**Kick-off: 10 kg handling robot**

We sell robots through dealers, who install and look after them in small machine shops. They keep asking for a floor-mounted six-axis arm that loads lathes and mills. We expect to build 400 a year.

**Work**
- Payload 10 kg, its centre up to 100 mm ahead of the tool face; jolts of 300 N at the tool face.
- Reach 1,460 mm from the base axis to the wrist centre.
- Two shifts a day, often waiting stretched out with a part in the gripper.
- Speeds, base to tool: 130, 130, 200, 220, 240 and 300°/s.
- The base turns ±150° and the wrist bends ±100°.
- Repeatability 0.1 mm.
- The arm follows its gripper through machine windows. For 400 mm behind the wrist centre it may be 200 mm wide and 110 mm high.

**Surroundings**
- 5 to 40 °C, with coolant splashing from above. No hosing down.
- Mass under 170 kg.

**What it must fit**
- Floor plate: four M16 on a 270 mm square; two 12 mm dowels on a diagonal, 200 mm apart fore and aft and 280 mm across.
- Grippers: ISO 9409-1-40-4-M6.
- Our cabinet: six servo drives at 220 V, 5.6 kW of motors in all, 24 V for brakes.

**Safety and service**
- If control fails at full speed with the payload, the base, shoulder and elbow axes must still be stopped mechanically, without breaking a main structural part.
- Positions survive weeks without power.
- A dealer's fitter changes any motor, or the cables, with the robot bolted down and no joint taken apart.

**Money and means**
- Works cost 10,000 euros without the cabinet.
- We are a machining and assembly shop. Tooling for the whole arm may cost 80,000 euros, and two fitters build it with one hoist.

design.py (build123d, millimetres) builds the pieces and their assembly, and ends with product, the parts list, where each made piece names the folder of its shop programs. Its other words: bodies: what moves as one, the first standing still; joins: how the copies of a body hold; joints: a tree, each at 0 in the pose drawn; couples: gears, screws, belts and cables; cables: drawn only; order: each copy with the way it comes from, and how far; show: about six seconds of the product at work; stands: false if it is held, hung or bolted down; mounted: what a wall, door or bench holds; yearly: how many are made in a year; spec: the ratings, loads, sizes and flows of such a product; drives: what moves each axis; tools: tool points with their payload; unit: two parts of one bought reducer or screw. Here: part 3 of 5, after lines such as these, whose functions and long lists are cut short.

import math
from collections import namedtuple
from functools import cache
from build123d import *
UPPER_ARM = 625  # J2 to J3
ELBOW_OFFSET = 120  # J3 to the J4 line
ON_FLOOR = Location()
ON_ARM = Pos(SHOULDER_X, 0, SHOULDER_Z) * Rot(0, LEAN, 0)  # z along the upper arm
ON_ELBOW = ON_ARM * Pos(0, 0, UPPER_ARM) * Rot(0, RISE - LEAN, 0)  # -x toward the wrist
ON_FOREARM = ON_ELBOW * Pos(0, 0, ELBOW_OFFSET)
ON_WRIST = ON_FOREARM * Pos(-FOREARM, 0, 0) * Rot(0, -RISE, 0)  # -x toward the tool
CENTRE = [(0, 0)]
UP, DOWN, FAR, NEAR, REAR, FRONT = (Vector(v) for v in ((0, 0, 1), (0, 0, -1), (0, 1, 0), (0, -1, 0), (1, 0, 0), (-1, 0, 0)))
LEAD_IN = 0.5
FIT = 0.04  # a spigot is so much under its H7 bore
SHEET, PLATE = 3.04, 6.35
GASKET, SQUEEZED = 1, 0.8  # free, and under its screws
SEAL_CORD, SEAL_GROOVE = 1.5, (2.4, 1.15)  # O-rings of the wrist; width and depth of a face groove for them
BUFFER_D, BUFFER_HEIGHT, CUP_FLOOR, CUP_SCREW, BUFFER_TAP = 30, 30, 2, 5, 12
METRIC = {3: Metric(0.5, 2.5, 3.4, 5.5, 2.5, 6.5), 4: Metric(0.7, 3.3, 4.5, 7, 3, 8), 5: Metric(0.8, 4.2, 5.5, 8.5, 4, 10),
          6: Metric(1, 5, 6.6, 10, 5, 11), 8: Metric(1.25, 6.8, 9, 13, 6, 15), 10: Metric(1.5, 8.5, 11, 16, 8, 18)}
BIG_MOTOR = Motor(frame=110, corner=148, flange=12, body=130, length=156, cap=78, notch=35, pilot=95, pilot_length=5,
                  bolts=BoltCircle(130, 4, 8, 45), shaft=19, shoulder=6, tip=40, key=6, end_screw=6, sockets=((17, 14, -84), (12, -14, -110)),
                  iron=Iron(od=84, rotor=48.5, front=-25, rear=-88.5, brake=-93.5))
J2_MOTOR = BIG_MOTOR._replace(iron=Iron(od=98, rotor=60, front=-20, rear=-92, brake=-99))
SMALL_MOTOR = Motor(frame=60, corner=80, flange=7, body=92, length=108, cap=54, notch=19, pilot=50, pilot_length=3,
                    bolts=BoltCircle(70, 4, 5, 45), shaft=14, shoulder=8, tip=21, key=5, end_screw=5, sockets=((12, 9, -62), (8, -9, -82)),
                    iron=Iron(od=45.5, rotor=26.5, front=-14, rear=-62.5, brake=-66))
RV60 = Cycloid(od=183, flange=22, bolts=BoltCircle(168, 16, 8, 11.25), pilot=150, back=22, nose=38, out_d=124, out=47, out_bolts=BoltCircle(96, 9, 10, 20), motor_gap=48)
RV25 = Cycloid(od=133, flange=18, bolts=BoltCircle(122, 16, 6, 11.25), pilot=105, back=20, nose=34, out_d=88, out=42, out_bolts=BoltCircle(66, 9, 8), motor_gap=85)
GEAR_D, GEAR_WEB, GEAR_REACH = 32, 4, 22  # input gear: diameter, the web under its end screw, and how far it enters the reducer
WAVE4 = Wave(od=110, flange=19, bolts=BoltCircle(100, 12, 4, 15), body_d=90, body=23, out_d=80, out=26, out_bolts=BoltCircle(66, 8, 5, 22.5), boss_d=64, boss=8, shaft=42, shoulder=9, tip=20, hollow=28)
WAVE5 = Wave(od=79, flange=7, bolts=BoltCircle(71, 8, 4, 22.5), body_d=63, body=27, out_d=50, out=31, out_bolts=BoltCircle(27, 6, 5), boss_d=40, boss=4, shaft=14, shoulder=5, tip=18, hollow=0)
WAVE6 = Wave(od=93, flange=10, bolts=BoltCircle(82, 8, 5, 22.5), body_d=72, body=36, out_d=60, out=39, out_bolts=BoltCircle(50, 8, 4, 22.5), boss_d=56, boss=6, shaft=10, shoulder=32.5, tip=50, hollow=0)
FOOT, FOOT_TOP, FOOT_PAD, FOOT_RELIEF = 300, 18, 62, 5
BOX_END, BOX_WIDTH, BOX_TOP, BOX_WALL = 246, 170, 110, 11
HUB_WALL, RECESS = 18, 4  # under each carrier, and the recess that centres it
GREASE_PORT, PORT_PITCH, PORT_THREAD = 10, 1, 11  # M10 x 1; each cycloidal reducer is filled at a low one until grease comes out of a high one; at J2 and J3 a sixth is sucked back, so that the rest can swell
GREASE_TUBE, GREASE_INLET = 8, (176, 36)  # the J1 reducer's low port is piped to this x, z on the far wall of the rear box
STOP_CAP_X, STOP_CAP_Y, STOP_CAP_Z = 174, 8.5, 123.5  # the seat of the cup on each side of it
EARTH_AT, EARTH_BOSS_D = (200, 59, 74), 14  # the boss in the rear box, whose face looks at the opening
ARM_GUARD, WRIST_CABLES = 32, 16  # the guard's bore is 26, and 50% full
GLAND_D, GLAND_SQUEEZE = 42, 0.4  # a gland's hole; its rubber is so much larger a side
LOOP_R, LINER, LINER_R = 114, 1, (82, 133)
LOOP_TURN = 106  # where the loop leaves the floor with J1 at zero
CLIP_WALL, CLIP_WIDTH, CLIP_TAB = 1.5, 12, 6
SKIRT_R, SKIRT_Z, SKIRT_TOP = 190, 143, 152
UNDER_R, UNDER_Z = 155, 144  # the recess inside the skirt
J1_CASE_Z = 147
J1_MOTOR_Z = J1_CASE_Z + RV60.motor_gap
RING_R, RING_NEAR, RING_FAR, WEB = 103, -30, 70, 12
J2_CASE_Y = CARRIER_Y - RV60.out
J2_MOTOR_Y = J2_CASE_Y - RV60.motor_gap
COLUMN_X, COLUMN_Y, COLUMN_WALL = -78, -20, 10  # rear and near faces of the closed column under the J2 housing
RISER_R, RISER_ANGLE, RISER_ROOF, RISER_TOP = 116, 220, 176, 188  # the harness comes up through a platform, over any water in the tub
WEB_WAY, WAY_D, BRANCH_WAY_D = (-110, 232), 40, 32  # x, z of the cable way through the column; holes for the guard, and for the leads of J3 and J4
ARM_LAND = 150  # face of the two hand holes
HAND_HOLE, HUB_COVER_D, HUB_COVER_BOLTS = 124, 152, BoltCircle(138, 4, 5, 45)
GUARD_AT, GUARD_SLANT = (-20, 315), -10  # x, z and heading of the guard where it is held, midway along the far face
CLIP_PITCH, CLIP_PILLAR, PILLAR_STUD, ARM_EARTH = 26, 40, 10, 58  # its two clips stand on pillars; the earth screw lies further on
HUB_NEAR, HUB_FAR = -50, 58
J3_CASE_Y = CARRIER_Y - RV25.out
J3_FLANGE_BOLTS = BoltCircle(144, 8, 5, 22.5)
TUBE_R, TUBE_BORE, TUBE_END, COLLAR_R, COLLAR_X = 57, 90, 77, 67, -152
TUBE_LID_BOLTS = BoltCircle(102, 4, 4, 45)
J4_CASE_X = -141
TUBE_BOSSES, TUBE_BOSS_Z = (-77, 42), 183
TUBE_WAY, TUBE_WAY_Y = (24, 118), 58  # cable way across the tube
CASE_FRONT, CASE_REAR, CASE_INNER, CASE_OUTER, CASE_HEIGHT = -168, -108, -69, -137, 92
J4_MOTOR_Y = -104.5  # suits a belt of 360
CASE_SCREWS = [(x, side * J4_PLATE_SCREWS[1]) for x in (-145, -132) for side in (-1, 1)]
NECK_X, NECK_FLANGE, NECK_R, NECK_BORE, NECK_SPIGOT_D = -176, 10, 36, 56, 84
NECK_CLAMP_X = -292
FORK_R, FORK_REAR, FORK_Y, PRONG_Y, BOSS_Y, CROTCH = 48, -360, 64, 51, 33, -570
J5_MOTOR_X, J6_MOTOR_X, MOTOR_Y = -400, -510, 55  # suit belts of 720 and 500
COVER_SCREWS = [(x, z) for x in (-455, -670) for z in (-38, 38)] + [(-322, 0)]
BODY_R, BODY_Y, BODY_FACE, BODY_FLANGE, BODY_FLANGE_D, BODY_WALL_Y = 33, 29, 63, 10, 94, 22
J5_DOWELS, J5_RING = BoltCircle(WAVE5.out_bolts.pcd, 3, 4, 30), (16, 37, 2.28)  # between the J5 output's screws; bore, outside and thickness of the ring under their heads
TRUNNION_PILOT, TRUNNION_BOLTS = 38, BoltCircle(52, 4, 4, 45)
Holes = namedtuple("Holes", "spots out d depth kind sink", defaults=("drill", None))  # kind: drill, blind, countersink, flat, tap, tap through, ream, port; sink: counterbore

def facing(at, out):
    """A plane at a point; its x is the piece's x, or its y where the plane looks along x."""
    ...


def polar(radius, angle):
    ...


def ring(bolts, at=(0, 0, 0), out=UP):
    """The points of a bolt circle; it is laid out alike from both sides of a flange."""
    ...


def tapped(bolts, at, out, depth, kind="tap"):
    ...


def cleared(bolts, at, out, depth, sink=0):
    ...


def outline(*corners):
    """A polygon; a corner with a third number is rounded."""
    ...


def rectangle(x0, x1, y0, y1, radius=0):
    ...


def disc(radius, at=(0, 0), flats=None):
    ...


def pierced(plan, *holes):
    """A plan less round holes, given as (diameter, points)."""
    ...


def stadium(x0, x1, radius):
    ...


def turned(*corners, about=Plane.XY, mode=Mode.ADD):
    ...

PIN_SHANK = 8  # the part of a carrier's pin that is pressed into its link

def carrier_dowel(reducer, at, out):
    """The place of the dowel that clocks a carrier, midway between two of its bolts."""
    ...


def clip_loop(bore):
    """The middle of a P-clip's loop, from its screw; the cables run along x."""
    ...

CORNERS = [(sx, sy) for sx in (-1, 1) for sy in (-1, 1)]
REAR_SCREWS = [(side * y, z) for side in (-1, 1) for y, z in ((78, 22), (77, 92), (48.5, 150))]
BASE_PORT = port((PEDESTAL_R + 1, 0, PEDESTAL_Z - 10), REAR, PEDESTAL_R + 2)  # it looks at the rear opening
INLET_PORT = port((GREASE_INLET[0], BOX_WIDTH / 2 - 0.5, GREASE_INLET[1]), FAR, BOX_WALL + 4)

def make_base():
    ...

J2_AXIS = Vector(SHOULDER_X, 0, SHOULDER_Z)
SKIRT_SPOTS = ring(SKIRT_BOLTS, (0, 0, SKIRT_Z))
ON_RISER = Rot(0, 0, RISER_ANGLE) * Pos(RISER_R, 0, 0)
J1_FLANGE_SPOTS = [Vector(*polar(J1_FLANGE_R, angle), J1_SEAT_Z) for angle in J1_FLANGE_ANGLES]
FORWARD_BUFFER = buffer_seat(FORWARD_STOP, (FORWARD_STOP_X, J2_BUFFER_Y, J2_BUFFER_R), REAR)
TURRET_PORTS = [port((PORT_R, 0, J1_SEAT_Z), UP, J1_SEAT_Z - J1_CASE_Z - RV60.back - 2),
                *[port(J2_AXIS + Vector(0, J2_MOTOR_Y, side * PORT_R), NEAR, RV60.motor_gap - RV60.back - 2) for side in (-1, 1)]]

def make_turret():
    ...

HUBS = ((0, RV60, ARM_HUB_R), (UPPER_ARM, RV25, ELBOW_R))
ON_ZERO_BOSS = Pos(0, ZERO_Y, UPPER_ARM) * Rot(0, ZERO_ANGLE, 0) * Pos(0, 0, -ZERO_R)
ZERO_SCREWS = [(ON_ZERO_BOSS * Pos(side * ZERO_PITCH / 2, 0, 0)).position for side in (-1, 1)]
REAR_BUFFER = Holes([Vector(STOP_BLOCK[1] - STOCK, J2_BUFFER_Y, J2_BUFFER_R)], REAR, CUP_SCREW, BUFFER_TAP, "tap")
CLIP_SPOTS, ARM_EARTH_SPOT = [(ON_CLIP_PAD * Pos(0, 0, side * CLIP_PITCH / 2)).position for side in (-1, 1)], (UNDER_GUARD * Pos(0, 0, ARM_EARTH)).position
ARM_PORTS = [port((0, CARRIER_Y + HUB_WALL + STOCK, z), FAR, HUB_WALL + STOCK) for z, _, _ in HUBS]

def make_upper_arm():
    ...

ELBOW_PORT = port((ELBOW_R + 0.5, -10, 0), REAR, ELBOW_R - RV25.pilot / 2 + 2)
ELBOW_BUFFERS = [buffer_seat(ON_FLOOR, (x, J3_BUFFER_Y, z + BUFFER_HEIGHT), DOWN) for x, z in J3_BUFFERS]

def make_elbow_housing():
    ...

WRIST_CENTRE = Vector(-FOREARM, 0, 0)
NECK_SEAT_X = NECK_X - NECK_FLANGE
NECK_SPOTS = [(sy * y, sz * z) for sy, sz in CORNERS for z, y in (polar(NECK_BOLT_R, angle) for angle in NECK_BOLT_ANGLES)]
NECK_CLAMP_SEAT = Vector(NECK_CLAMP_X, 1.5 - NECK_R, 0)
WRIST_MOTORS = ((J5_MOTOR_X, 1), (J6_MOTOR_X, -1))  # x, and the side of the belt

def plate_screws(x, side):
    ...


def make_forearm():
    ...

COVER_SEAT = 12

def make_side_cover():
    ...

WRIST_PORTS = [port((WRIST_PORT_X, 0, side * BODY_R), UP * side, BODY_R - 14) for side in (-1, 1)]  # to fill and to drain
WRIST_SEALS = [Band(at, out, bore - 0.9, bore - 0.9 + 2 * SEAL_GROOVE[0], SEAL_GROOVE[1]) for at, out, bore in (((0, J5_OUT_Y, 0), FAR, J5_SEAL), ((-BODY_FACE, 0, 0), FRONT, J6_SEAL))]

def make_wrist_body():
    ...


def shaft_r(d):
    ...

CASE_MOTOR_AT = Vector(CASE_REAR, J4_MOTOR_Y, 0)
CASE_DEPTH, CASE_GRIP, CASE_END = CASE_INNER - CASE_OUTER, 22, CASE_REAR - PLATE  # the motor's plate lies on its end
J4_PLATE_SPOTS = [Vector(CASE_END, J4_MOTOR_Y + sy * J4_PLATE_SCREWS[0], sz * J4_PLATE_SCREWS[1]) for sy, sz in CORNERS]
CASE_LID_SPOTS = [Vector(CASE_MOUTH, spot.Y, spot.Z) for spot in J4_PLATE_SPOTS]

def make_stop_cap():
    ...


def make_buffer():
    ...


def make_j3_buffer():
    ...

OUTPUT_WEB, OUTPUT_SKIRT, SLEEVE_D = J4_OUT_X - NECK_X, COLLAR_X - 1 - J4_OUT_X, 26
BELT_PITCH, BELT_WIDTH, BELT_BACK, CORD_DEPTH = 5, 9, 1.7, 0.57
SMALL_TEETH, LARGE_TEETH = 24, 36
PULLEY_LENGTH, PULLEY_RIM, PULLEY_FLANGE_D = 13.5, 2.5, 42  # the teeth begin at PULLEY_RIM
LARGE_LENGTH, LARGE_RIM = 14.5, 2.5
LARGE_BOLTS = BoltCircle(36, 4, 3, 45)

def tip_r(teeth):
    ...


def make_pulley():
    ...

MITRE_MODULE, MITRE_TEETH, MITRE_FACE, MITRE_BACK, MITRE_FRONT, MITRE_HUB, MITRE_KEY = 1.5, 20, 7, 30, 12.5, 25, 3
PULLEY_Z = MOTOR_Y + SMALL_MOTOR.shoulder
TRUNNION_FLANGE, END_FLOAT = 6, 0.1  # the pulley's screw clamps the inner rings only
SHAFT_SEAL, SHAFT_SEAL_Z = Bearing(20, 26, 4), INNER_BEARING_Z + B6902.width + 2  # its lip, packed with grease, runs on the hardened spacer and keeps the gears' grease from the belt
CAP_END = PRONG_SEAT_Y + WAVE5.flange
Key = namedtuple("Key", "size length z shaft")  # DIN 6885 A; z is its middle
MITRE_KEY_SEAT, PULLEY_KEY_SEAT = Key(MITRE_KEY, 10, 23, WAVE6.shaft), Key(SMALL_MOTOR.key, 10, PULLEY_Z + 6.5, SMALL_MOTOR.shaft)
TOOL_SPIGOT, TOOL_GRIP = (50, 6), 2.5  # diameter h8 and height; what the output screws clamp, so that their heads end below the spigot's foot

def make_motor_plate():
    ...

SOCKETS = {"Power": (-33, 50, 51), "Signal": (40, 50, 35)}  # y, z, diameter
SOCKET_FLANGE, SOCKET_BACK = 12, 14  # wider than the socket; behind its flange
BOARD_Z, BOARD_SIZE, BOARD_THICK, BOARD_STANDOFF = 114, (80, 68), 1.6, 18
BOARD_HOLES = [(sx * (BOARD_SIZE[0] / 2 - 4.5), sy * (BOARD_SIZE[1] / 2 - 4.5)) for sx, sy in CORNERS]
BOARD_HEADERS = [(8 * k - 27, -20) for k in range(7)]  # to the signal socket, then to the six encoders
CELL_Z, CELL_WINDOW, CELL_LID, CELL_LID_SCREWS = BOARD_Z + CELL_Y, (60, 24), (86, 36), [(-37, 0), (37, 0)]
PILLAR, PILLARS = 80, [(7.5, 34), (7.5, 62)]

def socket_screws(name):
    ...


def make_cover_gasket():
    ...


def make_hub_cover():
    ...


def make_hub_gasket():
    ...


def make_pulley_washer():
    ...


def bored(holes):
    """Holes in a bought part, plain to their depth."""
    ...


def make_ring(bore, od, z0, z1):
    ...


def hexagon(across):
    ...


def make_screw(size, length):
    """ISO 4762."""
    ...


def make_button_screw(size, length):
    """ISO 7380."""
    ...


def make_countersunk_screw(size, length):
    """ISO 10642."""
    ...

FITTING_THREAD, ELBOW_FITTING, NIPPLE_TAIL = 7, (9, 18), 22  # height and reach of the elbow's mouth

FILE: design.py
def make_grease_nipple():
    """Its tail reaches through the wall and takes the tube."""
    with BuildPart() as nipple:
        turned((0, -NIPPLE_TAIL), (3.2, -NIPPLE_TAIL), (3.2, -FITTING_THREAD), (GREASE_PORT / 2, -FITTING_THREAD), (GREASE_PORT / 2, 5), (2.4, 8), (3.25, 10.5, 1), (2, 13), (0, 13))
        extrude(hexagon(11), 5)
        extrude(disc(2.2), -NIPPLE_TAIL, mode=Mode.SUBTRACT)
    return nipple.part


PILLAR_THREADS = [Holes([Vector(0, 0, 0)], UP, 5, 12, "tap"), Holes([Vector(0, 0, -PILLAR)], DOWN, 5, 12, "tap")]


def make_pillar():
    with BuildPart() as pillar:
        extrude(hexagon(10), -PILLAR)
        for holes in PILLAR_THREADS:
            bored(holes)
    return pillar.part


CLIP_PILLAR_THREAD = Holes([Vector(0, 0, CLIP_PILLAR)], UP, 5, 12, "tap")


def make_clip_pillar():
    with BuildPart() as pillar:
        extrude(hexagon(10), CLIP_PILLAR)
        extrude(disc(CLIP_PILLAR_THREAD.d / 2), -PILLAR_STUD)
        bored(CLIP_PILLAR_THREAD)
    return pillar.part


def make_dowel(d, length):
    """ISO 2338."""
    with BuildPart() as dowel:
        turned((0, 0), (0.4 * d, 0), (d / 2, 0.1 * d), (d / 2, length - 0.1 * d), (0.4 * d, length), (0, length))
    return dowel.part


DIAMOND_LAND, DIAMOND_SLOPE = 2.5, 30


def make_diamond_pin(d):
    """Its head bears only on two lands toward y. Its round shank is pressed in up to the shoulder, and the floor of the head's hole, under z = 0, keeps it there."""
    tip = (d + DIAMOND_LAND / math.tan(math.radians(DIAMOND_SLOPE))) / 2
    waist, shank, end = tip * math.tan(math.radians(DIAMOND_SLOPE)), PIN_SHANK / 2, d + PIN_SHANK
    with BuildPart() as pin:
        turned((0, 0), (d / 2 - 1, 0), (d / 2, 1), (d / 2, d), (0, d))
        extrude(disc(d) - outline((waist, 0), (0, tip), (-waist, 0), (0, -tip)), d, mode=Mode.SUBTRACT)
        turned((0, d), (shank, d), (shank, end - 0.8), (shank - 0.8, end), (0, end))
    return pin.part


@cache
def make_o_ring(bore, cord):
    with BuildPart() as o_ring:
        Torus((bore + cord) / 2, cord / 2)
    return o_ring.part


def make_bearing(bearing):
    """Inner and outer ring."""
    split = bearing.bore + 0.32 * (bearing.od - bearing.bore)
    rings = []
    for bore, od, edge in ((bearing.bore, split, 0), (split + 0.2, bearing.od, -1)):
        with BuildPart() as race:
            add(make_ring(bore, od, 0, bearing.width))
            chamfer(race.edges().filter_by(GeomType.CIRCLE).group_by(SortBy.RADIUS)[edge], 0.3)
        rings.append(race.part)
    return rings


def make_shaft_seal():
    """Its lip faces the gears, and presses on the spacer."""
    r, outside, width = SHAFT_SEAL.bore / 2, SHAFT_SEAL.od / 2 + 0.1, SHAFT_SEAL.width
    with BuildPart() as seal:
        turned((r - 0.3, 0.8), (r + 0.8, 0), (r + 1.2, width - 1), (outside - 1, width - 1), (outside - 1, 0), (outside, 0), (outside, width), (r + 0.4, width))
    return seal.part


def key_shape(key):
    return Plane((key.shaft / 2 - 0.6 * key.size, 0, key.z), x_dir=UP, z_dir=REAR) * stadium((key.size - key.length) / 2, (key.length - key.size) / 2, key.size / 2 - 0.01)


def make_key(key):
    with BuildPart() as part:
        extrude(key_shape(key), key.size, dir=REAR)
    return part.part


def keyway(bore, size, z0, z1):
    extrude(Plane.XY.offset(z0) * rectangle(0, bore / 2 + 0.4 * size + 0.3, -size / 2, size / 2), z1 - z0, mode=Mode.SUBTRACT)


# ---------------------------------------------------------------- servo motors; the flange face is z = 0 and the sockets are on +x
def journal(motor):
    return motor.shaft + 3


def pilot_groove(motor):
    """Floor diameter, z and width of the groove for the O-ring on a large motor's spigot."""
    return motor.pilot - 2.4, 2, 2


SOCKET_HEIGHT, COUPLING = 4, 5  # under the plug, and inside its nut


def socket_threads(motor):
    start = motor.frame / 2 + SOCKET_HEIGHT
    return [{"male": True, "d": d, "pitch": 1, "from": [start + COUPLING, y, z], "to": [start, y, z]} for d, y, z in motor.sockets]


@cache
def make_motor_frame(motor):
    half, bore = motor.frame / 2, motor.iron.od
    with BuildPart() as frame:
        extrude(disc(motor.corner / 2), -motor.flange)
        extrude(rectangle(-half, half, -half, half), -motor.flange, mode=Mode.INTERSECT)
        cross = [(motor.notch, half, 2), (motor.notch, motor.notch, motor.frame / 14), (half, motor.notch, 2)]
        corners = [(sx * x, sy * y, r) for sx, sy in ((1, 1), (1, -1), (-1, -1), (-1, 1)) for x, y, r in cross[::sx * sy]]
        extrude(Plane.XY.offset(-motor.flange) * outline(*corners), motor.flange - motor.body)
        turned((0, 0), (shaft_r(motor.pilot), 0), (shaft_r(motor.pilot), motor.pilot_length - 0.4), (motor.pilot / 2 - 0.4, motor.pilot_length), (0, motor.pilot_length))
        if motor is not SMALL_MOTOR:
            floor, z, width = pilot_groove(motor)
            add(make_ring(floor, motor.pilot + 2, z, z + width), mode=Mode.SUBTRACT)
        for d, y, z in motor.sockets:
            extrude(facing((half, y, z), REAR) * disc(d / 2), SOCKET_HEIGHT + COUPLING)
        seat, neck = journal(motor) * 0.95, journal(motor) / 2 + 0.5
        turned((0, -motor.body), (seat, -motor.body), (seat, 8 - motor.body), (bore / 2, 8 - motor.body), (bore / 2, -motor.flange), (seat, -motor.flange), (seat, -3),
               (neck, -3), (neck, -2), (neck + 4, -2), (neck + 4, motor.pilot_length), (0, motor.pilot_length), mode=Mode.SUBTRACT)
        bored(cleared(motor.bolts, (0, 0, 0), UP, motor.flange))
    return frame.part


def shaft_end(motor):
    return Holes([Vector(0, 0, motor.tip)], UP, motor.end_screw, 2 * motor.end_screw + 2)


@cache
def make_motor_rotor(motor):
    start, end = motor.iron.front, motor.iron.rear
    r, magnets, tail = journal(motor) / 2, motor.iron.rotor / 2, -motor.body - 0.4 * (motor.length - motor.body)
    with BuildPart() as rotor:
        turned((0, tail), (r, tail), (r, end), (magnets, end), (magnets, start), (r, start), (r, motor.shoulder), (shaft_r(motor.shaft), motor.shoulder),
               (shaft_r(motor.shaft), motor.tip - LEAD_IN), (motor.shaft / 2 - LEAD_IN, motor.tip), (0, motor.tip))
        extrude(key_shape(Key(motor.key, motor.tip - motor.shoulder - 3, (motor.tip + motor.shoulder) / 2, motor.shaft)), motor.key, dir=REAR)
        bored(shaft_end(motor))
    return rotor.part


def make_motor_stator(motor):
    return make_ring(motor.iron.rotor + 1, motor.iron.od, motor.iron.rear, motor.iron.front)


def make_motor_brake(motor):
    return make_ring(journal(motor) + 1, motor.iron.od, 8 - motor.body, motor.iron.brake)


def make_motor_bearing(motor):
    return make_ring(journal(motor) + 0.1, journal(motor) * 1.9, 0, min(8, motor.flange - 3))


def make_motor_seal(motor):
    """Its lip presses on the shaft."""
    r, top = journal(motor) / 2, motor.pilot_length - 0.5
    with BuildPart() as seal:
        turned((r + 0.5, -2), (r + 4.5, -2), (r + 4.5, top), (r + 0.5, top), (r - 0.8, top - 1.5))
    return seal.part


@cache
def make_motor_encoder(motor):
    r, high = motor.cap / 2, motor.length - motor.body
    with BuildPart() as encoder:
        turned((r, -motor.body), (r - 1, -motor.length + 1, 0.5 * high), (0, -motor.length + 1), (0, -motor.length + 4), (r - 8, -motor.length + 4), (r - 8, -motor.body - 0.5 * high),
               (journal(motor) / 2 + 0.5, -motor.body - 0.5 * high), (journal(motor) / 2 + 0.5, -motor.body))
    return encoder.part


def plug_reach(thread):
    """How high over its socket, and how far to the side, the cable leaves an angled plug."""
    return COUPLING + thread / 2, thread


@cache
def make_plug(thread):
    """It stands on z = 0, and its cable leaves along +x."""
    r, (high, reach) = thread / 2, plug_reach(thread)
    with BuildPart() as plug:
        turned((0, COUPLING), (r, COUPLING), (r, 0), (r + 1.5, 0), (r + 1.5, COUPLING + 1), (r + 0.5, COUPLING + 2), (r + 0.5, high + r, 2), (0, high + r))
        extrude(facing((0, 0, high), REAR) * disc(r - 0.5), reach)
    return plug.part


# ---------------------------------------------------------------- cycloidal reducers
def cycloid_groove(reducer):
    return reducer.pilot - 3.2, -9, 2.6


def carrier_groove(reducer):
    """It lies inside the bolts, so that no grease gets to them."""
    return reducer.out_bolts.pcd - reducer.out_bolts.size - 9


def cycloid_zones(reducer):
    """Bore of the case, and z of the first main bearing, of the two discs and of the second main bearing."""
    first, last = 2 - reducer.back, reducer.nose - 14
    return reducer.pilot - 14, first, first + 13, (first + 12 + last) / 2 + 0.5, last


@cache
def make_cycloid_case(reducer):
    pilot, bore = shaft_r(reducer.pilot), cycloid_zones(reducer)[0] / 2
    floor, z, width = cycloid_groove(reducer)
    with BuildPart() as case:
        turned((bore, -reducer.back), (pilot - 1, -reducer.back), (pilot, 1 - reducer.back), (pilot, z), (floor / 2, z), (floor / 2, z + width), (pilot, z + width), (pilot, 0),
               (reducer.od / 2, 0), (reducer.od / 2, reducer.flange), (pilot, reducer.flange), (pilot, reducer.nose), (bore, reducer.nose))
        bored(cleared(reducer.bolts, (0, 0, 0), DOWN, reducer.flange))
    return case.part


def output_threads(reducer):
    return tapped(reducer.out_bolts, (0, 0, reducer.out), UP, 2 * reducer.out_bolts.size)


@cache
def make_carrier(reducer):
    bore, first, _, _, last = cycloid_zones(reducer)
    race, out, groove = bore / 2 - 7, shaft_r(reducer.out_d), carrier_groove(reducer) / 2
    core, hole = reducer.out_bolts.pcd / 2 - 12, GEAR_D / 2 + 1
    with BuildPart() as carrier:
        turned((hole, -reducer.back), (race, -reducer.back), (race, first + 12), (core, first + 12), (core, last), (race, last), (race, reducer.nose), (out, reducer.nose), (out, reducer.out - LEAD_IN),
               (out - LEAD_IN, reducer.out), (groove + 1.3, reducer.out), (groove + 1.3, reducer.out - 1.6), (groove - 1.3, reducer.out - 1.6), (groove - 1.3, reducer.out), (hole, reducer.out))
        bored(output_threads(reducer))
        bored(Holes([carrier_dowel(reducer, (0, 0, reducer.out), UP)], UP, reducer.out_bolts.size + 0.02, reducer.out_bolts.size + 0.3))
    return carrier.part


def make_main_bearing(reducer):
    bore = cycloid_zones(reducer)[0]
    return make_ring(bore - 13.9, bore, 0, 12)


def make_cycloid_disc(reducer):
    bore, _, first, second, _ = cycloid_zones(reducer)
    return make_ring(reducer.out_bolts.pcd - 24, bore - 1, 0, second - first - 1)


@cache
def make_input_gear(reducer):
    """It sits on the motor's shaft; z = 0 is the motor's flange face."""
    motor, r, tip = BIG_MOTOR, GEAR_D / 2, reducer.motor_gap - reducer.back + GEAR_REACH
    web, screw = motor.tip + 0.5, METRIC[motor.end_screw]
    with BuildPart() as gear:
        turned((motor.shaft / 2, motor.shoulder), (r, motor.shoulder), (r, tip - 1), (r - 1, tip), (screw.sink / 2, tip), (screw.sink / 2, web + GEAR_WEB), (screw.clear / 2, web + GEAR_WEB),
               (screw.clear / 2, web), (motor.shaft / 2, web))
        keyway(motor.shaft, motor.key, motor.shoulder, web)
    return gear.part


# ---------------------------------------------------------------- strain-wave units with crossed-roller bearing
def wave_zones(unit):
    """Radius of the flexspline's cup, and z where the output's hub and its bearing begin."""
    return unit.body_d / 2 - 8, unit.out - 2 * unit.out_bolts.size - 2


@cache
def make_wave_case(unit):
    (cup, hub), body, boss, hole = wave_zones(unit), shaft_r(unit.body_d), shaft_r(unit.boss_d), unit.shaft / 2 + 2.2
    neck = [(hole, 3 - unit.shoulder), (hole + 9, 3 - unit.shoulder), (hole + 9, -unit.boss)] if unit.shoulder > 20 else [(hole, -unit.boss)]
    with BuildPart() as case:
        turned(*neck, (boss - LEAD_IN, -unit.boss), (boss, LEAD_IN - unit.boss), (boss, 0), (shaft_r(unit.od), 0), (shaft_r(unit.od), unit.flange), (body, unit.flange), (body, unit.body - LEAD_IN),
               (body - LEAD_IN, unit.body), (body - 2, unit.body), (body - 2, hub), (cup + 0.5, hub), (cup + 0.5, 0), (hole, 0))
        bored(cleared(unit.bolts, (0, 0, 0), DOWN, unit.flange))
    return case.part


@cache
def make_flexspline(unit):
    (cup, hub), out, hole = wave_zones(unit), shaft_r(unit.out_d), unit.hollow / 2
    with BuildPart() as output:
        turned((cup - 1, 1), (cup, 1), (cup, hub + 0.5), (unit.body_d / 2 - 6, hub + 0.5), (unit.body_d / 2 - 6, unit.body), (out, unit.body), (out, unit.out - LEAD_IN), (out - LEAD_IN, unit.out),
               (hole, unit.out), (hole, hub), (cup - 1, hub))
        bored(output_threads(unit))
        if unit is WAVE5:
            bored(Holes(ring(J5_DOWELS, (0, 0, unit.out)), UP, J5_DOWELS.size + 0.02, 7))
    return output.part


def make_crossed_roller(unit):
    return make_ring(unit.body_d - 11.9, unit.body_d - 4 - FIT, wave_zones(unit)[1], unit.body)


def input_threads(unit):
    if unit.hollow:
        return tapped(LARGE_BOLTS, (0, 0, -unit.tip), DOWN, 8)
    size = 5 if unit.shaft > 10 else 4
    return Holes([Vector(0, 0, -unit.tip)], DOWN, size, 2 * size + 2)


@cache
def make_wave_generator(unit):
    (cup, hub), r, hole = wave_zones(unit), shaft_r(unit.shaft), unit.hollow / 2
    with BuildPart() as generator:
        turned((hole, -unit.tip), (r - LEAD_IN, -unit.tip), (r, LEAD_IN - unit.tip), (r, -unit.shoulder), (r + 2, -unit.shoulder), (r + 2, 2), (cup - 1.2, 2), (cup - 1.2, 10), (hole, 10))
        if unit is WAVE5:
            extrude(key_shape(Key(SMALL_MOTOR.key, 10, -unit.shoulder - 6.5, unit.shaft)), SMALL_MOTOR.key, dir=REAR)
        if unit is WAVE6:  # its key goes in after the gear's shim
            extrude(Pos(0, 0, -BODY_FACE) * key_shape(MITRE_KEY_SEAT), MITRE_KEY, dir=REAR, mode=Mode.SUBTRACT)
        bored(input_threads(unit))
    return generator.part


# ---------------------------------------------------------------- mitre gear; the apex of its cones is the origin
def mitre_tooth(scale):
    """A tooth's section on the back cone, shrunk toward the apex."""
    pitch = MITRE_MODULE * MITRE_TEETH / 2
    virtual, pressure = pitch * math.sqrt(2), math.radians(20)
    base, flank = virtual * math.cos(pressure), []
    for height in (-1.25, -0.5, 0, 0.5, 1):
        radius = virtual + height * MITRE_MODULE
        roll = math.acos(min(base / radius, 1))
        half = (math.pi * MITRE_MODULE / 2 - 0.1) / (2 * virtual) + math.tan(pressure) - pressure - math.tan(roll) + roll
        flank.append((height * MITRE_MODULE, radius * half))
    flank = [(-1.6 * MITRE_MODULE, flank[0][1]), *flank]
    points = [(up, -side) for up, side in flank] + flank[::-1]
    return Face(Wire.make_polygon([Vector(pitch + up / math.sqrt(2), side, pitch - up / math.sqrt(2)) * scale for up, side in points]))


@cache
def make_mitre_gear():
    pitch = MITRE_MODULE * MITRE_TEETH / 2
    inner, root = 1 - MITRE_FACE / (pitch * math.sqrt(2)), 1.25 * MITRE_MODULE / math.sqrt(2)
    with BuildPart() as tooth:
        loft([mitre_tooth(inner), mitre_tooth(1)], ruled=True)
    with BuildPart() as gear:
        heel, toe = (pitch - root, pitch + root), ((pitch - root) * inner, (pitch + root) * inner)
        turned((WAVE6.shaft / 2, MITRE_FRONT), (toe[0] + toe[1] - MITRE_FRONT, MITRE_FRONT), toe, heel, (MITRE_HUB / 2, 2 * pitch - MITRE_HUB / 2), (MITRE_HUB / 2, MITRE_BACK), (WAVE6.shaft / 2, MITRE_BACK))
        with PolarLocations(0, MITRE_TEETH):
            add(tooth.part)
        keyway(WAVE6.shaft, MITRE_KEY, MITRE_FRONT - 1, MITRE_BACK)
    return gear.part


# ---------------------------------------------------------------- belts, grommets and sockets
def belt_plan(r0, r1, span):
    lean = math.degrees(math.asin((r1 - r0) / span))
    with BuildSketch() as plan:
        add(disc(r0))
        add(disc(r1, (span, 0)))
        (x0, y0), (x1, y1) = polar(r0, 90 + lean), polar(r1, 90 + lean)
        add(outline((x0, -y0), (span + x1, -y1), (span + x1, y1), (x0, y0)))
    return plan.sketch


def make_belt(teeth, span):
    """From a small pulley at the origin to one of so many teeth along +x; its own teeth aren't drawn."""
    r0, r1 = tip_r(SMALL_TEETH), tip_r(teeth)
    with BuildPart() as belt:
        extrude(belt_plan(r0 + BELT_BACK, r1 + BELT_BACK, span), BELT_WIDTH / 2, both=True)
        extrude(belt_plan(r0, r1, span), BELT_WIDTH, both=True, mode=Mode.SUBTRACT)
    return belt.part


def make_grommet(hole, bores, wall=0):
    """A slit grommet with its collar on z = 0 and a bore for each cable. Its hole squeezes it, and so it grips and seals the sheaths; a lip snaps in behind a wall."""
    r = hole / 2 + GLAND_SQUEEZE
    end = [(0, -wall - 3), (r - 1, -wall - 3), (r + 0.8, -wall), (r, -wall)] if wall else [(0, 1 - WEB), (r - 1, 1 - WEB), (r, 3 - WEB)]
    with BuildPart() as grommet:
        turned(*end, (r, 0), (r + 2.5, 0), (r + 2.5, 3, 1.2), (0, 3))
        for d, at in bores:
            extrude(disc(d / 2, at), hole, both=True, mode=Mode.SUBTRACT)
    return grommet.part


def make_clip(bore):
    """A P-clip, drawn shut on its guard; it lies on z = 0."""
    _, y, z = clip_loop(bore)
    with BuildSketch() as band:
        add(rectangle(-CLIP_WIDTH / 2, y, 0, 2 * CLIP_WALL))
        add(disc(bore / 2 + CLIP_WALL, (y, z + 0.1)))
        add(disc(bore / 2, (y, z + 0.1)), mode=Mode.SUBTRACT)
    with BuildPart() as part:
        extrude(Plane.YZ * band.sketch, CLIP_WIDTH / 2, both=True)
        extrude(disc(METRIC[5].clear / 2), 2 * CLIP_WALL, mode=Mode.SUBTRACT)
    return part.part


TIE_POST_D, TIE_WIDTH = 10, 8
TIE_POST = math.sqrt(NECK_BORE ** 2 - TIE_POST_D ** 2) / 2  # its foot stands in the neck's bore
TIE_THREAD = Holes([Vector(0, 0, -TIE_POST)], DOWN, 5, 12, "tap")


def make_tie_post():
    """A post with its tie drawn shut round the wrist's cables, which run along x."""
    with BuildPart() as post:
        extrude(disc(TIE_POST_D / 2), -TIE_POST)
        extrude(Plane.YZ * disc(WRIST_CABLES / 2 + CLIP_WALL), TIE_WIDTH / 2, both=True)
        extrude(Plane.YZ * disc(WRIST_CABLES / 2), TIE_POST_D, both=True, mode=Mode.SUBTRACT)
        bored(TIE_THREAD)
    return post.part


LUG_LENGTH, LUG_THICK, LOCK_WASHER = 16, 0.8, 0.6


def make_earth_lug():
    with BuildPart() as lug:
        extrude(pierced(disc(5), (5.3, CENTRE)), LUG_THICK)
        extrude(rectangle(4, LUG_LENGTH - 6, -2, 2), LUG_THICK)
        extrude(facing((LUG_LENGTH, 0, 2), FRONT) * disc(1.9), 8)
    return lug.part


def make_socket(name):
    """A round flanged socket; its flange lies on z = 0."""
    d = SOCKETS[name][2]
    half = (d + SOCKET_FLANGE) / 2
    with BuildPart() as socket:
        extrude(rectangle(-half, half, -half, half, 4), 3)
        turned((0, -SOCKET_BACK), (d / 2, -SOCKET_BACK), (d / 2, 13), (d / 2 - 2, 13), (d / 2 - 2, 5), (0, 5))
        extrude(Plane.XY.offset(5) * rectangle(-1, 1, d / 2 - 4, d / 2 - 1), 8)  # key
        bored(Holes([Vector(sx * (d / 2 + 1), sy * (d / 2 + 1), 3) for sx, sy in CORNERS], UP, METRIC[3].clear, 3))
    return socket.part


# ================================================================ where things sit
def seated(frame, at, out, turn=0):
    return frame * facing(at, out).location * Rot(0, 0, turn)


ON_J5_AXIS = ON_FOREARM * Pos(WRIST_CENTRE)
MOTORS = [seated(ON_FLOOR, (0, 0, J1_MOTOR_Z), DOWN, 90), seated(ON_FLOOR, J2_AXIS + FAR * J2_MOTOR_Y, FAR), seated(ON_ELBOW, (0, HUB_NEAR, 0), FAR, -90),
          seated(ON_FOREARM, CASE_MOTOR_AT, FRONT, 90), *[seated(ON_FOREARM, (x, side * MOTOR_Y, 0), FAR * side) for x, side in WRIST_MOTORS]]
MOTOR_SIZES = [BIG_MOTOR, J2_MOTOR, BIG_MOTOR] + [SMALL_MOTOR] * 3
CASES = [seated(ON_FLOOR, (0, 0, J1_CASE_Z), DOWN), seated(ON_FLOOR, J2_AXIS + FAR * J2_CASE_Y, FAR), seated(ON_ELBOW, (0, J3_CASE_Y, 0), FAR),
         seated(ON_FOREARM, (J4_CASE_X, 0, 0), FRONT), seated(ON_J5_AXIS, (0, CAP_END, 0), NEAR), seated(ON_WRIST, (-BODY_FACE, 0, 0), FRONT)]
OUTPUTS = [CASES[0], seated(ON_ARM, (0, J2_CASE_Y, 0), FAR), seated(ON_ARM, (0, J3_CASE_Y, UPPER_ARM), FAR), CASES[3], seated(ON_WRIST, (0, CAP_END, 0), NEAR), CASES[5]]

ON_TRUNNION = seated(ON_WRIST, (0, 0, 0), NEAR)
ON_CROSS_SHAFT = ON_TRUNNION * Rot(0, 0, 180 / MITRE_TEETH)  # a gap faces the other gear's tooth
ON_CAP = seated(ON_J5_AXIS, (0, 0, 0), NEAR)
MITRES = [ON_CROSS_SHAFT, seated(ON_WRIST, (0, 0, 0), FRONT)]
PULLEYS = [*[motor * Pos(0, 0, SMALL_MOTOR.shoulder) for motor in MOTORS[3:]], CASES[4] * seated(ON_FLOOR, (0, 0, -WAVE5.shoulder), DOWN), ON_CROSS_SHAFT * Pos(0, 0, PULLEY_Z)]
ON_LARGE_PULLEY = CASES[3] * seated(ON_FLOOR, (0, 0, LARGE_LENGTH - 4 - WAVE4.tip), DOWN)
GREASE_PLUGS = [seated(frame, hole.spots[0] - hole.out * 0.5, hole.out)
                for frame, holes in ((ON_FLOOR, TURRET_PORTS), (ON_ARM, ARM_PORTS), (ON_ELBOW, [ELBOW_PORT]), (ON_WRIST, WRIST_PORTS)) for hole in holes]
BUFFERS = [seated(frame, hole.spots[0], hole.out) for frame, holes in ((ON_FLOOR, [FORWARD_BUFFER]), (ON_ARM, [REAR_BUFFER]), (ON_ELBOW, ELBOW_BUFFERS)) for hole in holes]
STOP_CAPS = [seated(ON_FLOOR, (STOP_CAP_X, side * STOP_CAP_Y, STOP_CAP_Z), FAR * side) for side in (-1, 1)]
ON_GREASE_ELBOW, ON_GREASE_NIPPLE = seated(ON_FLOOR, BASE_PORT.spots[0], REAR, -105), seated(ON_FLOOR, INLET_PORT.spots[0], FAR)
ON_J1_FLANGE = seated(ON_FLOOR, (0, 0, J1_MOTOR_Z), DOWN)
ON_J5_RING = OUTPUTS[4] * Pos(0, 0, CAP_END - BODY_WALL_Y)
CLIP_PILLARS = [seated(ON_ARM, spot, FAR, 270 + GUARD_SLANT) for spot in CLIP_SPOTS]
ARM_CLIPS = [pillar * Pos(0, 0, CLIP_PILLAR) for pillar in CLIP_PILLARS]
ON_TIE_POST = seated(ON_FOREARM, (NECK_CLAMP_X, 0, 0), FAR)
# The recess centres a carrier. The dowels of J1 and J2 are diamond pins, relieved toward the axis, so that they only clock it.
CARRIER_DOWELS = [seated(output, carrier_dowel(reducer, (0, 0, reducer.out - reducer.out_bolts.size), UP), UP, reducer.out_bolts.start) for output, reducer in zip(OUTPUTS, (RV60, RV60, RV25))]
CLAMP_RINGS = [OUTPUTS[1] * Pos(0, 0, RV60.out + HUB_WALL), OUTPUTS[2] * Pos(0, 0, RV25.out + HUB_WALL)]
WRIST_O_RINGS = [seated(ON_WRIST, Vector(seal.at) - seal.out * (SEAL_GROOVE[1] / 2), seal.out) for seal in WRIST_SEALS]
ON_BELT_LID = seated(ON_FOREARM, (CASE_FRONT - SQUEEZED, J4_MOTOR_Y, 0), REAR)
ON_J4_PLATE = seated(ON_FOREARM, CASE_MOTOR_AT, FRONT)
ON_OUTPUT_FLANGE = OUTPUTS[3] * Pos(0, 0, WAVE4.out)
ON_TOOL_FLANGE = OUTPUTS[5] * Pos(0, 0, WAVE6.out)
BELT_Y = PULLEY_Z + (PULLEY_RIM + PULLEY_LENGTH) / 2
COVERS = [seated(ON_FOREARM, (0, side * FORK_Y, 0), FAR * side) for side in (-1, 1)]
HUB_COVERS = [seated(ON_ARM, (0, ARM_LAND, z), FAR) for z, _, _ in HUBS]
ON_RISER_GROMMET = ON_RISER * Pos(0, 0, RISER_TOP)
GROMMETS = [seated(ON_FLOOR, (WEB_WAY[0], RING_FAR, WEB_WAY[1]), FAR), *[seated(ON_ELBOW, (TUBE_WAY[0], side * TUBE_WAY_Y, TUBE_WAY[1]), FAR * side) for side in (1, -1)]]
ON_LID = seated(ON_FOREARM, (TUBE_END, 0, 0), REAR)
ON_REAR_PLATE = seated(ON_FLOOR, (BOX_END + SQUEEZED, 0, 0), REAR)
ON_GLAND_PLATE = ON_REAR_PLATE * Pos(0, 0, -PILLAR - PLATE)
ON_BASE_GROMMET = ON_GLAND_PLATE * Pos(*SOCKETS["Power"][:2], PLATE)
ON_BOARD = seated(ON_FLOOR, (BOX_END + SQUEEZED + SHEET - BOARD_STANDOFF, 0, BOARD_Z), FRONT, 180)
ON_CELL_LID = ON_REAR_PLATE * Pos(0, CELL_Z, SHEET + SQUEEZED)
EARTH_LUGS = [seated(ON_FLOOR, EARTH_AT, REAR, 240), seated(ON_ARM, ARM_EARTH_SPOT, FAR, 90 + GUARD_SLANT)]
ON_SKIRT_RING = Pos(0, 0, SKIRT_Z - PLATE)
ON_ZERO_PLATE = ON_ARM * ON_ZERO_BOSS * seated(ON_FLOOR, (0, 0, 0), NEAR)
PLUG_TURNS = [-90, -90, -90, 90, -120, -90]  # the cables leave toward the flange; those of J4 toward the encoder


def plug_places(axis):
    motor = MOTOR_SIZES[axis]
    return [MOTORS[axis] * seated(ON_FLOOR, (motor.frame / 2 + SOCKET_HEIGHT, y, z), REAR, -PLUG_TURNS[axis]) for _, y, z in motor.sockets]


def on_ring(frame, bolts, z, out):
    return [seated(frame, spot, out) for spot in ring(bolts, (0, 0, z))]


def on_spots(frame, spots, z, out=UP):
    return [seated(frame, (*tuple(spot)[:2], z), out) for spot in spots]


# name: size, length, body, places of the heads' bearing faces. All but the earth screws go in with thread locker.
Screws = namedtuple("Screws", "size length body places standard", defaults=("ISO4762",))
GEAR_SCREW_Z, MITRE_WASHER = BIG_MOTOR.tip + 0.5 + GEAR_WEB, 1.6
SCREWS = {
    "J1 motor screw": Screws(8, 20, "turret", on_ring(MOTORS[0], BIG_MOTOR.bolts, -BIG_MOTOR.flange, DOWN)),
    "J1 flange screw": Screws(5, 16, "turret", on_spots(ON_FLOOR, J1_FLANGE_SPOTS, J1_MOTOR_Z)),
    "J2 motor screw": Screws(8, 25, "turret", on_ring(MOTORS[1], BIG_MOTOR.bolts, -BIG_MOTOR.flange, DOWN)),
    "J3 motor screw": Screws(8, 25, "elbow", on_ring(MOTORS[2], BIG_MOTOR.bolts, -BIG_MOTOR.flange, DOWN)),
    "J4 motor screw": Screws(5, 12, "elbow", on_ring(MOTORS[3], SMALL_MOTOR.bolts, -SMALL_MOTOR.flange, DOWN)),
    "J5 motor screw": Screws(5, 12, "forearm", on_ring(MOTORS[4], SMALL_MOTOR.bolts, -SMALL_MOTOR.flange, DOWN)),
    "J6 motor screw": Screws(5, 12, "forearm", on_ring(MOTORS[5], SMALL_MOTOR.bolts, -SMALL_MOTOR.flange, DOWN)),
    "J1 gear screw": Screws(6, 16, "J1 rotor", on_spots(MOTORS[0], CENTRE, GEAR_SCREW_Z), "ISO7380"),
    "J2 gear screw": Screws(6, 16, "J2 rotor", on_spots(MOTORS[1], CENTRE, GEAR_SCREW_Z), "ISO7380"),
    "J3 gear screw": Screws(6, 16, "J3 rotor", on_spots(MOTORS[2], CENTRE, GEAR_SCREW_Z), "ISO7380"),
    "J1 case screw": Screws(8, 35, "turret", on_ring(CASES[0], RV60.bolts, RV60.flange, UP)),
    "J2 case screw": Screws(8, 35, "turret", on_ring(CASES[1], RV60.bolts, RV60.flange, UP)),
    "J3 case screw": Screws(6, 30, "elbow", on_ring(CASES[2], RV25.bolts, RV25.flange, UP)),
    "J4 case screw": Screws(4, 25, "elbow", on_ring(CASES[3], WAVE4.bolts, WAVE4.flange, UP)),
    "J5 case screw": Screws(4, 14, "forearm", on_ring(CASES[4], WAVE5.bolts, 0, DOWN)),
    "J6 case screw": Screws(5, 20, "wrist", on_ring(CASES[5], WAVE6.bolts, WAVE6.flange, UP)),
    "J1 output screw": Screws(10, 35, "base", on_ring(OUTPUTS[0], RV60.out_bolts, RV60.out + HUB_WALL, UP)),
    "J2 output screw": Screws(10, 40, "upper arm", on_ring(CLAMP_RINGS[0], RV60.out_bolts, PLATE, UP)),
    "J3 output screw": Screws(8, 35, "upper arm", on_ring(CLAMP_RINGS[1], RV25.out_bolts, PLATE, UP)),
    "J4 output screw": Screws(5, 14, "forearm", on_ring(ON_OUTPUT_FLANGE, WAVE4.out_bolts, OUTPUT_WEB - 3, UP)),

    "J5 output screw": Screws(5, 16, "wrist", on_ring(ON_J5_RING, WAVE5.out_bolts, J5_RING[2], UP), "ISO7380"),
    "J6 output screw": Screws(4, 8, "flange", on_ring(ON_TOOL_FLANGE, WAVE6.out_bolts, TOOL_GRIP, UP), "ISO7380"),
    "Skirt screw": Screws(5, 14, "turret", on_spots(ON_SKIRT_RING, SKIRT_SPOTS, 0, DOWN), "ISO10642"),
    "Stop cap screw": Screws(CUP_SCREW, 10, "base", [cup * Pos(0, 0, CUP_FLOOR) for cup in STOP_CAPS], "ISO7380"),
    "Buffer screw": Screws(CUP_SCREW, 12, None, [cup * Pos(0, 0, CUP_FLOOR) for cup in BUFFERS], "ISO7380"),
    "Pillar screw": Screws(5, 12, "base", on_spots(ON_REAR_PLATE, PILLARS, SHEET)),
    "Gland plate screw": Screws(5, 16, "base", on_spots(ON_GLAND_PLATE, PILLARS, 0, DOWN)),
    "Arm clip screw": Screws(5, 14, "upper arm", [clip * Pos(0, 0, 2 * CLIP_WALL) for clip in ARM_CLIPS]),
    "Tie post screw": Screws(5, 16, "forearm", [seated(ON_FOREARM, NECK_CLAMP_SEAT, NEAR)]),
    "Zero plate screw": Screws(4, 10, "upper arm", [seated(ON_ARM, spot + NEAR * SHEET, NEAR) for spot in ZERO_SCREWS]),
    "Hub cover screw": Screws(5, 12, "upper arm", [place for cover in HUB_COVERS for place in on_ring(cover, HUB_COVER_BOLTS, SQUEEZED + SHEET, UP)]),
    "Motor flange screw": Screws(5, 16, "elbow", on_ring(MOTORS[2], J3_FLANGE_BOLTS, 5.5, DOWN)),
    "Belt case screw": Screws(5, 30, "elbow", [seated(ON_FOREARM, (x, CASE_INNER - CASE_GRIP, z), NEAR) for x, z in CASE_SCREWS]),
    "Belt lid screw": Screws(4, 10, "elbow", [seated(ON_FOREARM, spot + FRONT * (SQUEEZED + SHEET), FRONT) for spot in CASE_LID_SPOTS], "ISO7380"),
    "Lid screw": Screws(4, 10, "elbow", on_ring(ON_LID, TUBE_LID_BOLTS, SQUEEZED + SHEET, UP)),
    "Boss screw": Screws(6, 10, "elbow", on_spots(ON_ELBOW, [(x, 0) for x in TUBE_BOSSES], TUBE_BOSS_Z)),
    "J4 pulley screw": Screws(3, 10, "J4 input", on_ring(ON_LARGE_PULLEY, LARGE_BOLTS, LARGE_LENGTH, UP)),
    "Neck screw": Screws(6, 20, "forearm", [seated(ON_FOREARM, (NECK_SEAT_X, *spot), FRONT) for spot in NECK_SPOTS]),
    "J4 plate screw": Screws(4, 12, "elbow", [seated(ON_FOREARM, spot + REAR * PLATE, REAR) for spot in J4_PLATE_SPOTS]),
    "J5 plate screw": Screws(4, 14, "forearm", [seated(ON_FOREARM, spot + FAR * PLATE, FAR) for spot in plate_screws(J5_MOTOR_X, 1)]),
    "J6 plate screw": Screws(4, 14, "forearm", [seated(ON_FOREARM, spot + NEAR * PLATE, NEAR) for spot in plate_screws(J6_MOTOR_X, -1)]),
    "Cap screw": Screws(4, 14, "forearm", on_ring(ON_CAP, WAVE5.bolts, CAP_END, UP)),
    "Near cover screw": Screws(4, 20, "forearm", on_spots(COVERS[0], COVER_SCREWS, SQUEEZED + COVER_SEAT)),
    "Far cover screw": Screws(4, 20, "forearm", on_spots(COVERS[1], COVER_SCREWS, SQUEEZED + COVER_SEAT)),
    "Trunnion screw": Screws(4, 12, "wrist", on_ring(ON_TRUNNION, TRUNNION_BOLTS, BODY_Y + TRUNNION_FLANGE, UP)),
    "Pulley screw": Screws(5, 12, None, [pulley * Pos(0, 0, PULLEY_LENGTH + SHEET) for pulley in PULLEYS], "ISO7380"),
    "Mitre screw": Screws(4, 8, None, [seated(mitre, (0, 0, MITRE_FRONT - MITRE_WASHER), DOWN) for mitre in MITRES]),
    "Rear plate screw": Screws(4, 12, "base", on_spots(ON_REAR_PLATE, REAR_SCREWS, SHEET)),
    "Socket screw": Screws(3, 6, "base", on_spots(ON_REAR_PLATE, [spot for name in SOCKETS for spot in socket_screws(name)], SHEET + 3)),
    "Earth screw": Screws(5, 12, "base", on_spots(EARTH_LUGS[0], CENTRE, LUG_THICK + LOCK_WASHER)),
    "Arm earth screw": Screws(5, 12, "upper arm", on_spots(EARTH_LUGS[1], CENTRE, LUG_THICK + LOCK_WASHER)),
    "Cell lid screw": Screws(4, 8, "base", on_spots(ON_CELL_LID, CELL_LID_SCREWS, SHEET), "ISO7380"),
    "Board screw": Screws(3, 6, "base", on_spots(ON_BOARD, BOARD_HOLES, BOARD_THICK)),
}


def screwed(name):
    screws = SCREWS[name]
    make = {"ISO4762": make_screw, "ISO7380": make_button_screw, "ISO10642": make_countersunk_screw}[screws.standard]
    return [place * make(screws.size, screws.length) for place in screws.places]


# ================================================================ cables
# Every motor and encoder cable is a screened robot cable in an oil-proof PUR sheath, unbroken from the rear box into its plug, which seals on the sheath:
#   J1 to J3, 4 x 1.5 + 2 x 0.5 mm2, 600 V: 6.8 over the screen, sheath 1.1;  J4 to J6, 4 x 0.5 + 2 x 0.25 mm2, 600 V: 4.5, sheath 1;  encoders, 3 x 2 x 0.14 mm2: 3.9, sheath 0.8
WIDEST_BEND, BOW_R, UNHELD = 130, 125, None
POWER_D, ENCODER_D, EARTH_D = [9, 9, 9, 6.5, 6.5, 6.5], 5.5, 3
# Where each cable lies in the main bundle, in the arm's bundle, and in its branch at the elbow or the wrist.
# The main bundle is three flat rows, each laced by itself, with the thickest cables on the outside of the J1 loop.
OUTER_ROW, MIDDLE_ROW, INNER_ROW = -7, 1.7, 8.7
POWER_LANES = [[(10, OUTER_ROW)], [(0, OUTER_ROW)], [(-10, OUTER_ROW), (1.5, -7), (3, -5)], [(5, MIDDLE_ROW), (9, -3), (9.5, 1.5)],
               [(-2.5, MIDDLE_ROW), (-3.5, -0.5), (-2.5, -4)], [(-10, MIDDLE_ROW), (-8.5, 4), (-4, 2.5)]]
ENCODER_LANES = [[(14, MIDDLE_ROW)], [(13, INNER_ROW)], [(6.5, INNER_ROW), (9, 4), (-0.5, 10.5)], [(0, INNER_ROW), (4.5, 9), (-7.5, 7.5)],
                 [(-6.5, INNER_ROW), (-0.5, 5), (3.5, -3)], [(-13, INNER_ROW), (-4.5, 9), (2, 4)]]
EARTH_LANES = [(-16, MIDDLE_ROW), (-11, -0.5)]
BUNDLE_HALF = POWER_D[0] / 2 - OUTER_ROW + 0.5
LOW_RUN, HIGH_RUN, OUTER_RUN = FOOT_TOP + LINER + BUNDLE_HALF, UNDER_Z - BUNDLE_HALF, 220


def way(body, frame, *corners):
    return [(body, (frame * Pos(corner)).position) for corner in corners]


def coil(z, start, end):
    """Corners round the pedestal."""
    count = max(1, round(abs(end - start) / 30))
    return [(*polar(LOOP_R + 2, start + (end - start) * k / count), z) for k in range(count + 1)]


def clipped(clip, *places):
    """Corners on the straight line through a clip of the upper arm."""
    return way("upper arm", clip, *[clip_loop(ARM_GUARD) + REAR * along for along in places])


def beside(stretches, lanes):
    """The corners of one cable, from the stretches of its bundle and its lane in each."""
    corners = [(*corner, lane) for stretch, lane in zip(stretches, lanes) for corner in stretch]
    runs = [(b[1] - a[1]).normalized() for a, b in zip(corners, corners[1:])]
    side, shifted = runs[0].cross(UP).normalized(), []
    axes = [side, side.cross(runs[0])]
    for (body, point, lane), before, after in zip(corners, runs[:1] + runs, runs + runs[-1:]):
        axes = [axis - before * (axis.dot(before + after) / before.dot(before + after)) for axis in axes]
        shifted.append((body, point + axes[0] * lane[0] + axes[1] * lane[1]))
        axes = [axis - after * axis.dot(after) for axis in axes]
    return shifted


def cable(d, corners, finish="black rubber"):
    """A cable along corners, each bent as widely as its neighbours allow. No link holds it at a UNHELD corner."""
    runs = [b - a for (_, a), (_, b) in zip(corners, corners[1:])]
    turns = [0, *(a.get_angle(b) for a, b in zip(runs, runs[1:])), 0]
    legs = [math.tan(math.radians(turn / 2)) for turn in turns]
    room = [(run.length - 1) / max(a + b, 0.001) for run, a, b in zip(runs, legs, legs[1:])]
    through = [(*corners[0], runs[0])]
    for k, (body, corner) in enumerate(corners[1:-1], 1):
        before, radius, count = runs[k - 1].normalized(), min(room[k - 1], room[k], WIDEST_BEND), math.ceil(turns[k] / 32)
        if turns[k] < 1:
            through.append((body, corner, before))
            continue
        inward = (runs[k] - before * runs[k].dot(before)).normalized()
        for cos, sin in (polar(1, turns[k] * step / count) for step in range(count + 1)):
            through.append((body, corner + (before * (sin - legs[k]) + inward * (1 - cos)) * radius, before * cos + inward * sin))
    through.append((*corners[-1], runs[-1]))
    return {"d": d, "finish": finish, "through": [[body, list(point), list(heading.normalized())] for body, point, heading in through if body is not UNHELD]}


def loop_bend(*angles):
    """Corners of the J1 loop's half circle, from the floor up."""
    corners = [polar((HIGH_RUN - LOW_RUN) / 2 / math.cos(math.radians(15)), angle) for angle in angles]
    return [(*polar(LOOP_R, LOOP_TURN - math.degrees(along / LOOP_R)), (LOW_RUN + HIGH_RUN) / 2 - down) for down, along in corners]


# The main bundle has no guard. It lies in the trough round the pedestal in a loop, which rolls half as far as J1 turns, and springs against the liner below and the turret above.
# Its rows roll at radii of 58, 49 and 42 mm, six diameters or more. The upper run is 95 degrees long, of which J1 takes 80.
MAIN_BUNDLE = [*way("base", ON_BASE_GROMMET, (0, 0, 3), (0, 0, 0), (0, 0, -12), (0, 0, -55)), *way("base", ON_FLOOR, *coil(LOW_RUN, 305, LOOP_TURN + 20), *loop_bend(15, 45, 75)),
               *way("turret", ON_FLOOR, *loop_bend(105, 135, 165), *coil(HIGH_RUN, LOOP_TURN + 20, RISER_ANGLE - 30)), *way("turret", ON_RISER, (0, 0, HIGH_RUN), (0, 0, RISER_ROOF - 3), (0, 0, RISER_TOP))]
# The arm's bundle is held in the web, by two clips midway along the upper arm and in the elbow. It crosses J2 and J3 on the far side, in free bows of 595 and 530 mm.
# Over the whole of both ranges they bend on 115 mm or more, 3.6 diameters of the guard.
TO_BEND, TO_WEB = MAIN_BUNDLE + way("turret", ON_RISER, (0, 0, WEB_WAY[1])), way("turret", ON_FLOOR, (WEB_WAY[0], COLUMN_Y, WEB_WAY[1]))
ARM_BUNDLE = [*way("turret", GROMMETS[0], (0, 0, -2 * WEB), (0, 0, OUTER_RUN - RING_FAR - BOW_R), (0, 0, OUTER_RUN - RING_FAR)),
              *way(UNHELD, ON_ARM, (-15, OUTER_RUN, 0)), *clipped(ARM_CLIPS[0], -90, 0), *clipped(ARM_CLIPS[1], 0, 90),
              *way(UNHELD, ON_ELBOW, (-20, OUTER_RUN, -50)), *way("elbow", ON_ELBOW, (TUBE_WAY[0], OUTER_RUN, TUBE_WAY[1]), (TUBE_WAY[0], OUTER_RUN - BOW_R, TUBE_WAY[1]), (TUBE_WAY[0], 36, TUBE_WAY[1]))]
ELBOW_BRANCH = way("elbow", ON_ELBOW, (TUBE_WAY[0], -30, TUBE_WAY[1]), (TUBE_WAY[0], -TUBE_WAY_Y, TUBE_WAY[1]))
# The wrist's cables lie loose along the J4 line, where they only twist, as far as the tie in the neck.
WRIST_BRANCH = [*way("elbow", ON_ELBOW, (TUBE_WAY[0], 0, ELBOW_OFFSET), (-40, 0, ELBOW_OFFSET)), *way("forearm", ON_FOREARM, (NECK_CLAMP_X + 30, 0, 0), (NECK_CLAMP_X, 0, 0))]
STRETCHES = [[MAIN_BUNDLE]] * 2 + [[TO_BEND, TO_WEB + ARM_BUNDLE, branch] for branch in (ELBOW_BRANCH, ELBOW_BRANCH, WRIST_BRANCH, WRIST_BRANCH)]
# From the bundle to the plug, for power and for the encoder: how far it runs straight on, its corners, and how far it runs straight into the plug.
BRANCHES = [((22, 24), (13, (-27, -68, 222), 26)),
            ((15, (-82, -40, 227), (-69, -46, 316), 28), (35, (-36, -89, 413), 15)),
            ((25, 25), (7, (2, -105, 87), 7)),
            ((25, (23, -94, 113), 12), (10, (8, -82, 94), 10)),
            ((8, (-324, 19, 12), 27), (6, (-316, -2, 10), 22)),
            ((14, (-373, -55, -14), (-430, -64, -8), 9), (10, (-375, -54, 3), (-419, -77, 8), 6))]
MOTOR_FRAMES = [ON_FLOOR, ON_FLOOR, ON_ELBOW, ON_ELBOW, ON_FOREARM, ON_FOREARM]
MOTOR_BODIES = ["turret", "turret", "elbow", "elbow", "forearm", "forearm"]


def from_socket(name, pin=(0, 0), straight=24):
    y, z, _ = SOCKETS[name]
    return way("base", ON_REAR_PLATE * Pos(y + pin[0], z + pin[1], SHEET - SOCKET_BACK), (0, 0, 0), (0, 0, -straight))


def from_board(header, straight=26):
    return way("base", ON_BOARD * Pos(*BOARD_HEADERS[header], BOARD_THICK), (0, 0, 0), (0, 0, straight))


def from_power(corners):
    """A lead of the power socket runs straight to its place in the gland."""
    body, first = corners[0]
    return [(body, first + REAR * (PILLAR + SHEET - SOCKET_BACK - 3)), *corners]


def from_header(axis, corners):
    """An encoder's lead comes down from the board in an S."""
    body, first = corners[0]
    return [*from_board(axis + 1, 20), (body, first + REAR * 16), *corners]


def motor_cable(axis, encoder):
    (onward, *corners, straight), (high, reach) = BRANCHES[axis][encoder], plug_reach(MOTOR_SIZES[axis].sockets[encoder][0])
    bundle = from_header(axis, beside(STRETCHES[axis], ENCODER_LANES[axis])) if encoder else from_power(beside(STRETCHES[axis], POWER_LANES[axis]))
    (_, before), (body, last) = bundle[-2:]
    branch = [(body, last + (last - before).normalized() * onward), *way(body, MOTOR_FRAMES[axis], *corners)]
    plug = way(body, plug_places(axis)[encoder], (reach + straight, 0, high), (reach, 0, high))
    return cable(ENCODER_D if encoder else POWER_D[axis], bundle + branch + plug)


def to_lug(body, k, straight):
    return way(body, EARTH_LUGS[k], (LUG_LENGTH + straight, 0, 2), (LUG_LENGTH, 0, 2))


# A loop in the base's earth lead lets the rear plate come 150 mm out and swing aside.
EARTH_LOOP = way("base", ON_FLOOR, (206, -13, 23), (238, 25, 23), (238, 66, 23), (188, 66, 23), (188, 30, 23))
# The grease tube crosses the trough on its floor, between the harness's way in and the furthest that the loop rolls.
TUBE_RUN = FOOT_TOP + LINER + GREASE_TUBE / 2
GREASE_LINE = [*way("base", ON_GREASE_ELBOW, *[(reach, 0, ELBOW_FITTING[0]) for reach in (ELBOW_FITTING[1], 69)]), *way("base", ON_FLOOR, (142, -12, TUBE_RUN), (146, 22, TUBE_RUN + 4)),
               *way("base", ON_GREASE_NIPPLE, (0, 0, -NIPPLE_TAIL - 16), (0, 0, -NIPPLE_TAIL))]
CABLES = [*[motor_cable(axis, encoder) for axis in range(6) for encoder in (0, 1)],
          cable(6, from_socket("Signal", straight=28) + from_board(0, 20)[::-1]),
          cable(EARTH_D, from_socket("Power", (20, -4), 30) + EARTH_LOOP + to_lug("base", 0, 18), "green plastic"),
          cable(EARTH_D, from_power(beside([TO_BEND, TO_WEB + ARM_BUNDLE[:6] + clipped(ARM_CLIPS[0], CLIP_PITCH / 2)], EARTH_LANES)) + to_lug("upper arm", 1, ARM_EARTH - LUG_LENGTH), "green plastic"),
          cable(ARM_GUARD, ARM_BUNDLE), cable(GREASE_TUBE, GREASE_LINE, "white plastic")]


def passing(grommet):
    """The diameter and place of each cable that runs through a grommet."""
    plane = Plane(grommet)
    points = [(lead["d"], plane.to_local_coords(Vector(point))) for lead in CABLES for _, point, _ in lead["through"]]
    return [(d, (point.X, point.Y)) for d, point in points if abs(point.Z) < 0.01 and point.length < GLAND_D / 2]


if __name__ == "__main__":
    side_cover, cover_gasket, hub_cover, hub_gasket, motor_plate = make_side_cover(), make_cover_gasket(), make_hub_cover(), make_hub_gasket(), make_motor_plate()
    pulley, pulley_washer, grommet = make_pulley(), make_pulley_washer(), make_grommet(WAY_D, [(ARM_GUARD, (0, 0))])
    stop_cap, buffer, j3_buffer = make_stop_cap(), make_buffer(), make_j3_buffer()
    assembly = Compound(children=[
        ON_FLOOR * make_base(),  # Base-1
        ON_FLOOR * make_turret(),  # Turret-1
        ON_ARM * make_upper_arm(),  # Upper arm-1
        ON_ELBOW * make_elbow_housing(),  # Elbow housing-1
        ON_FOREARM * make_forearm(),  # Forearm-1
        ON_WRIST * make_wrist_body(),  # Wrist body-1
        *[place * Pos(0, 0, SQUEEZED) * side_cover for place in COVERS],  # Side cover
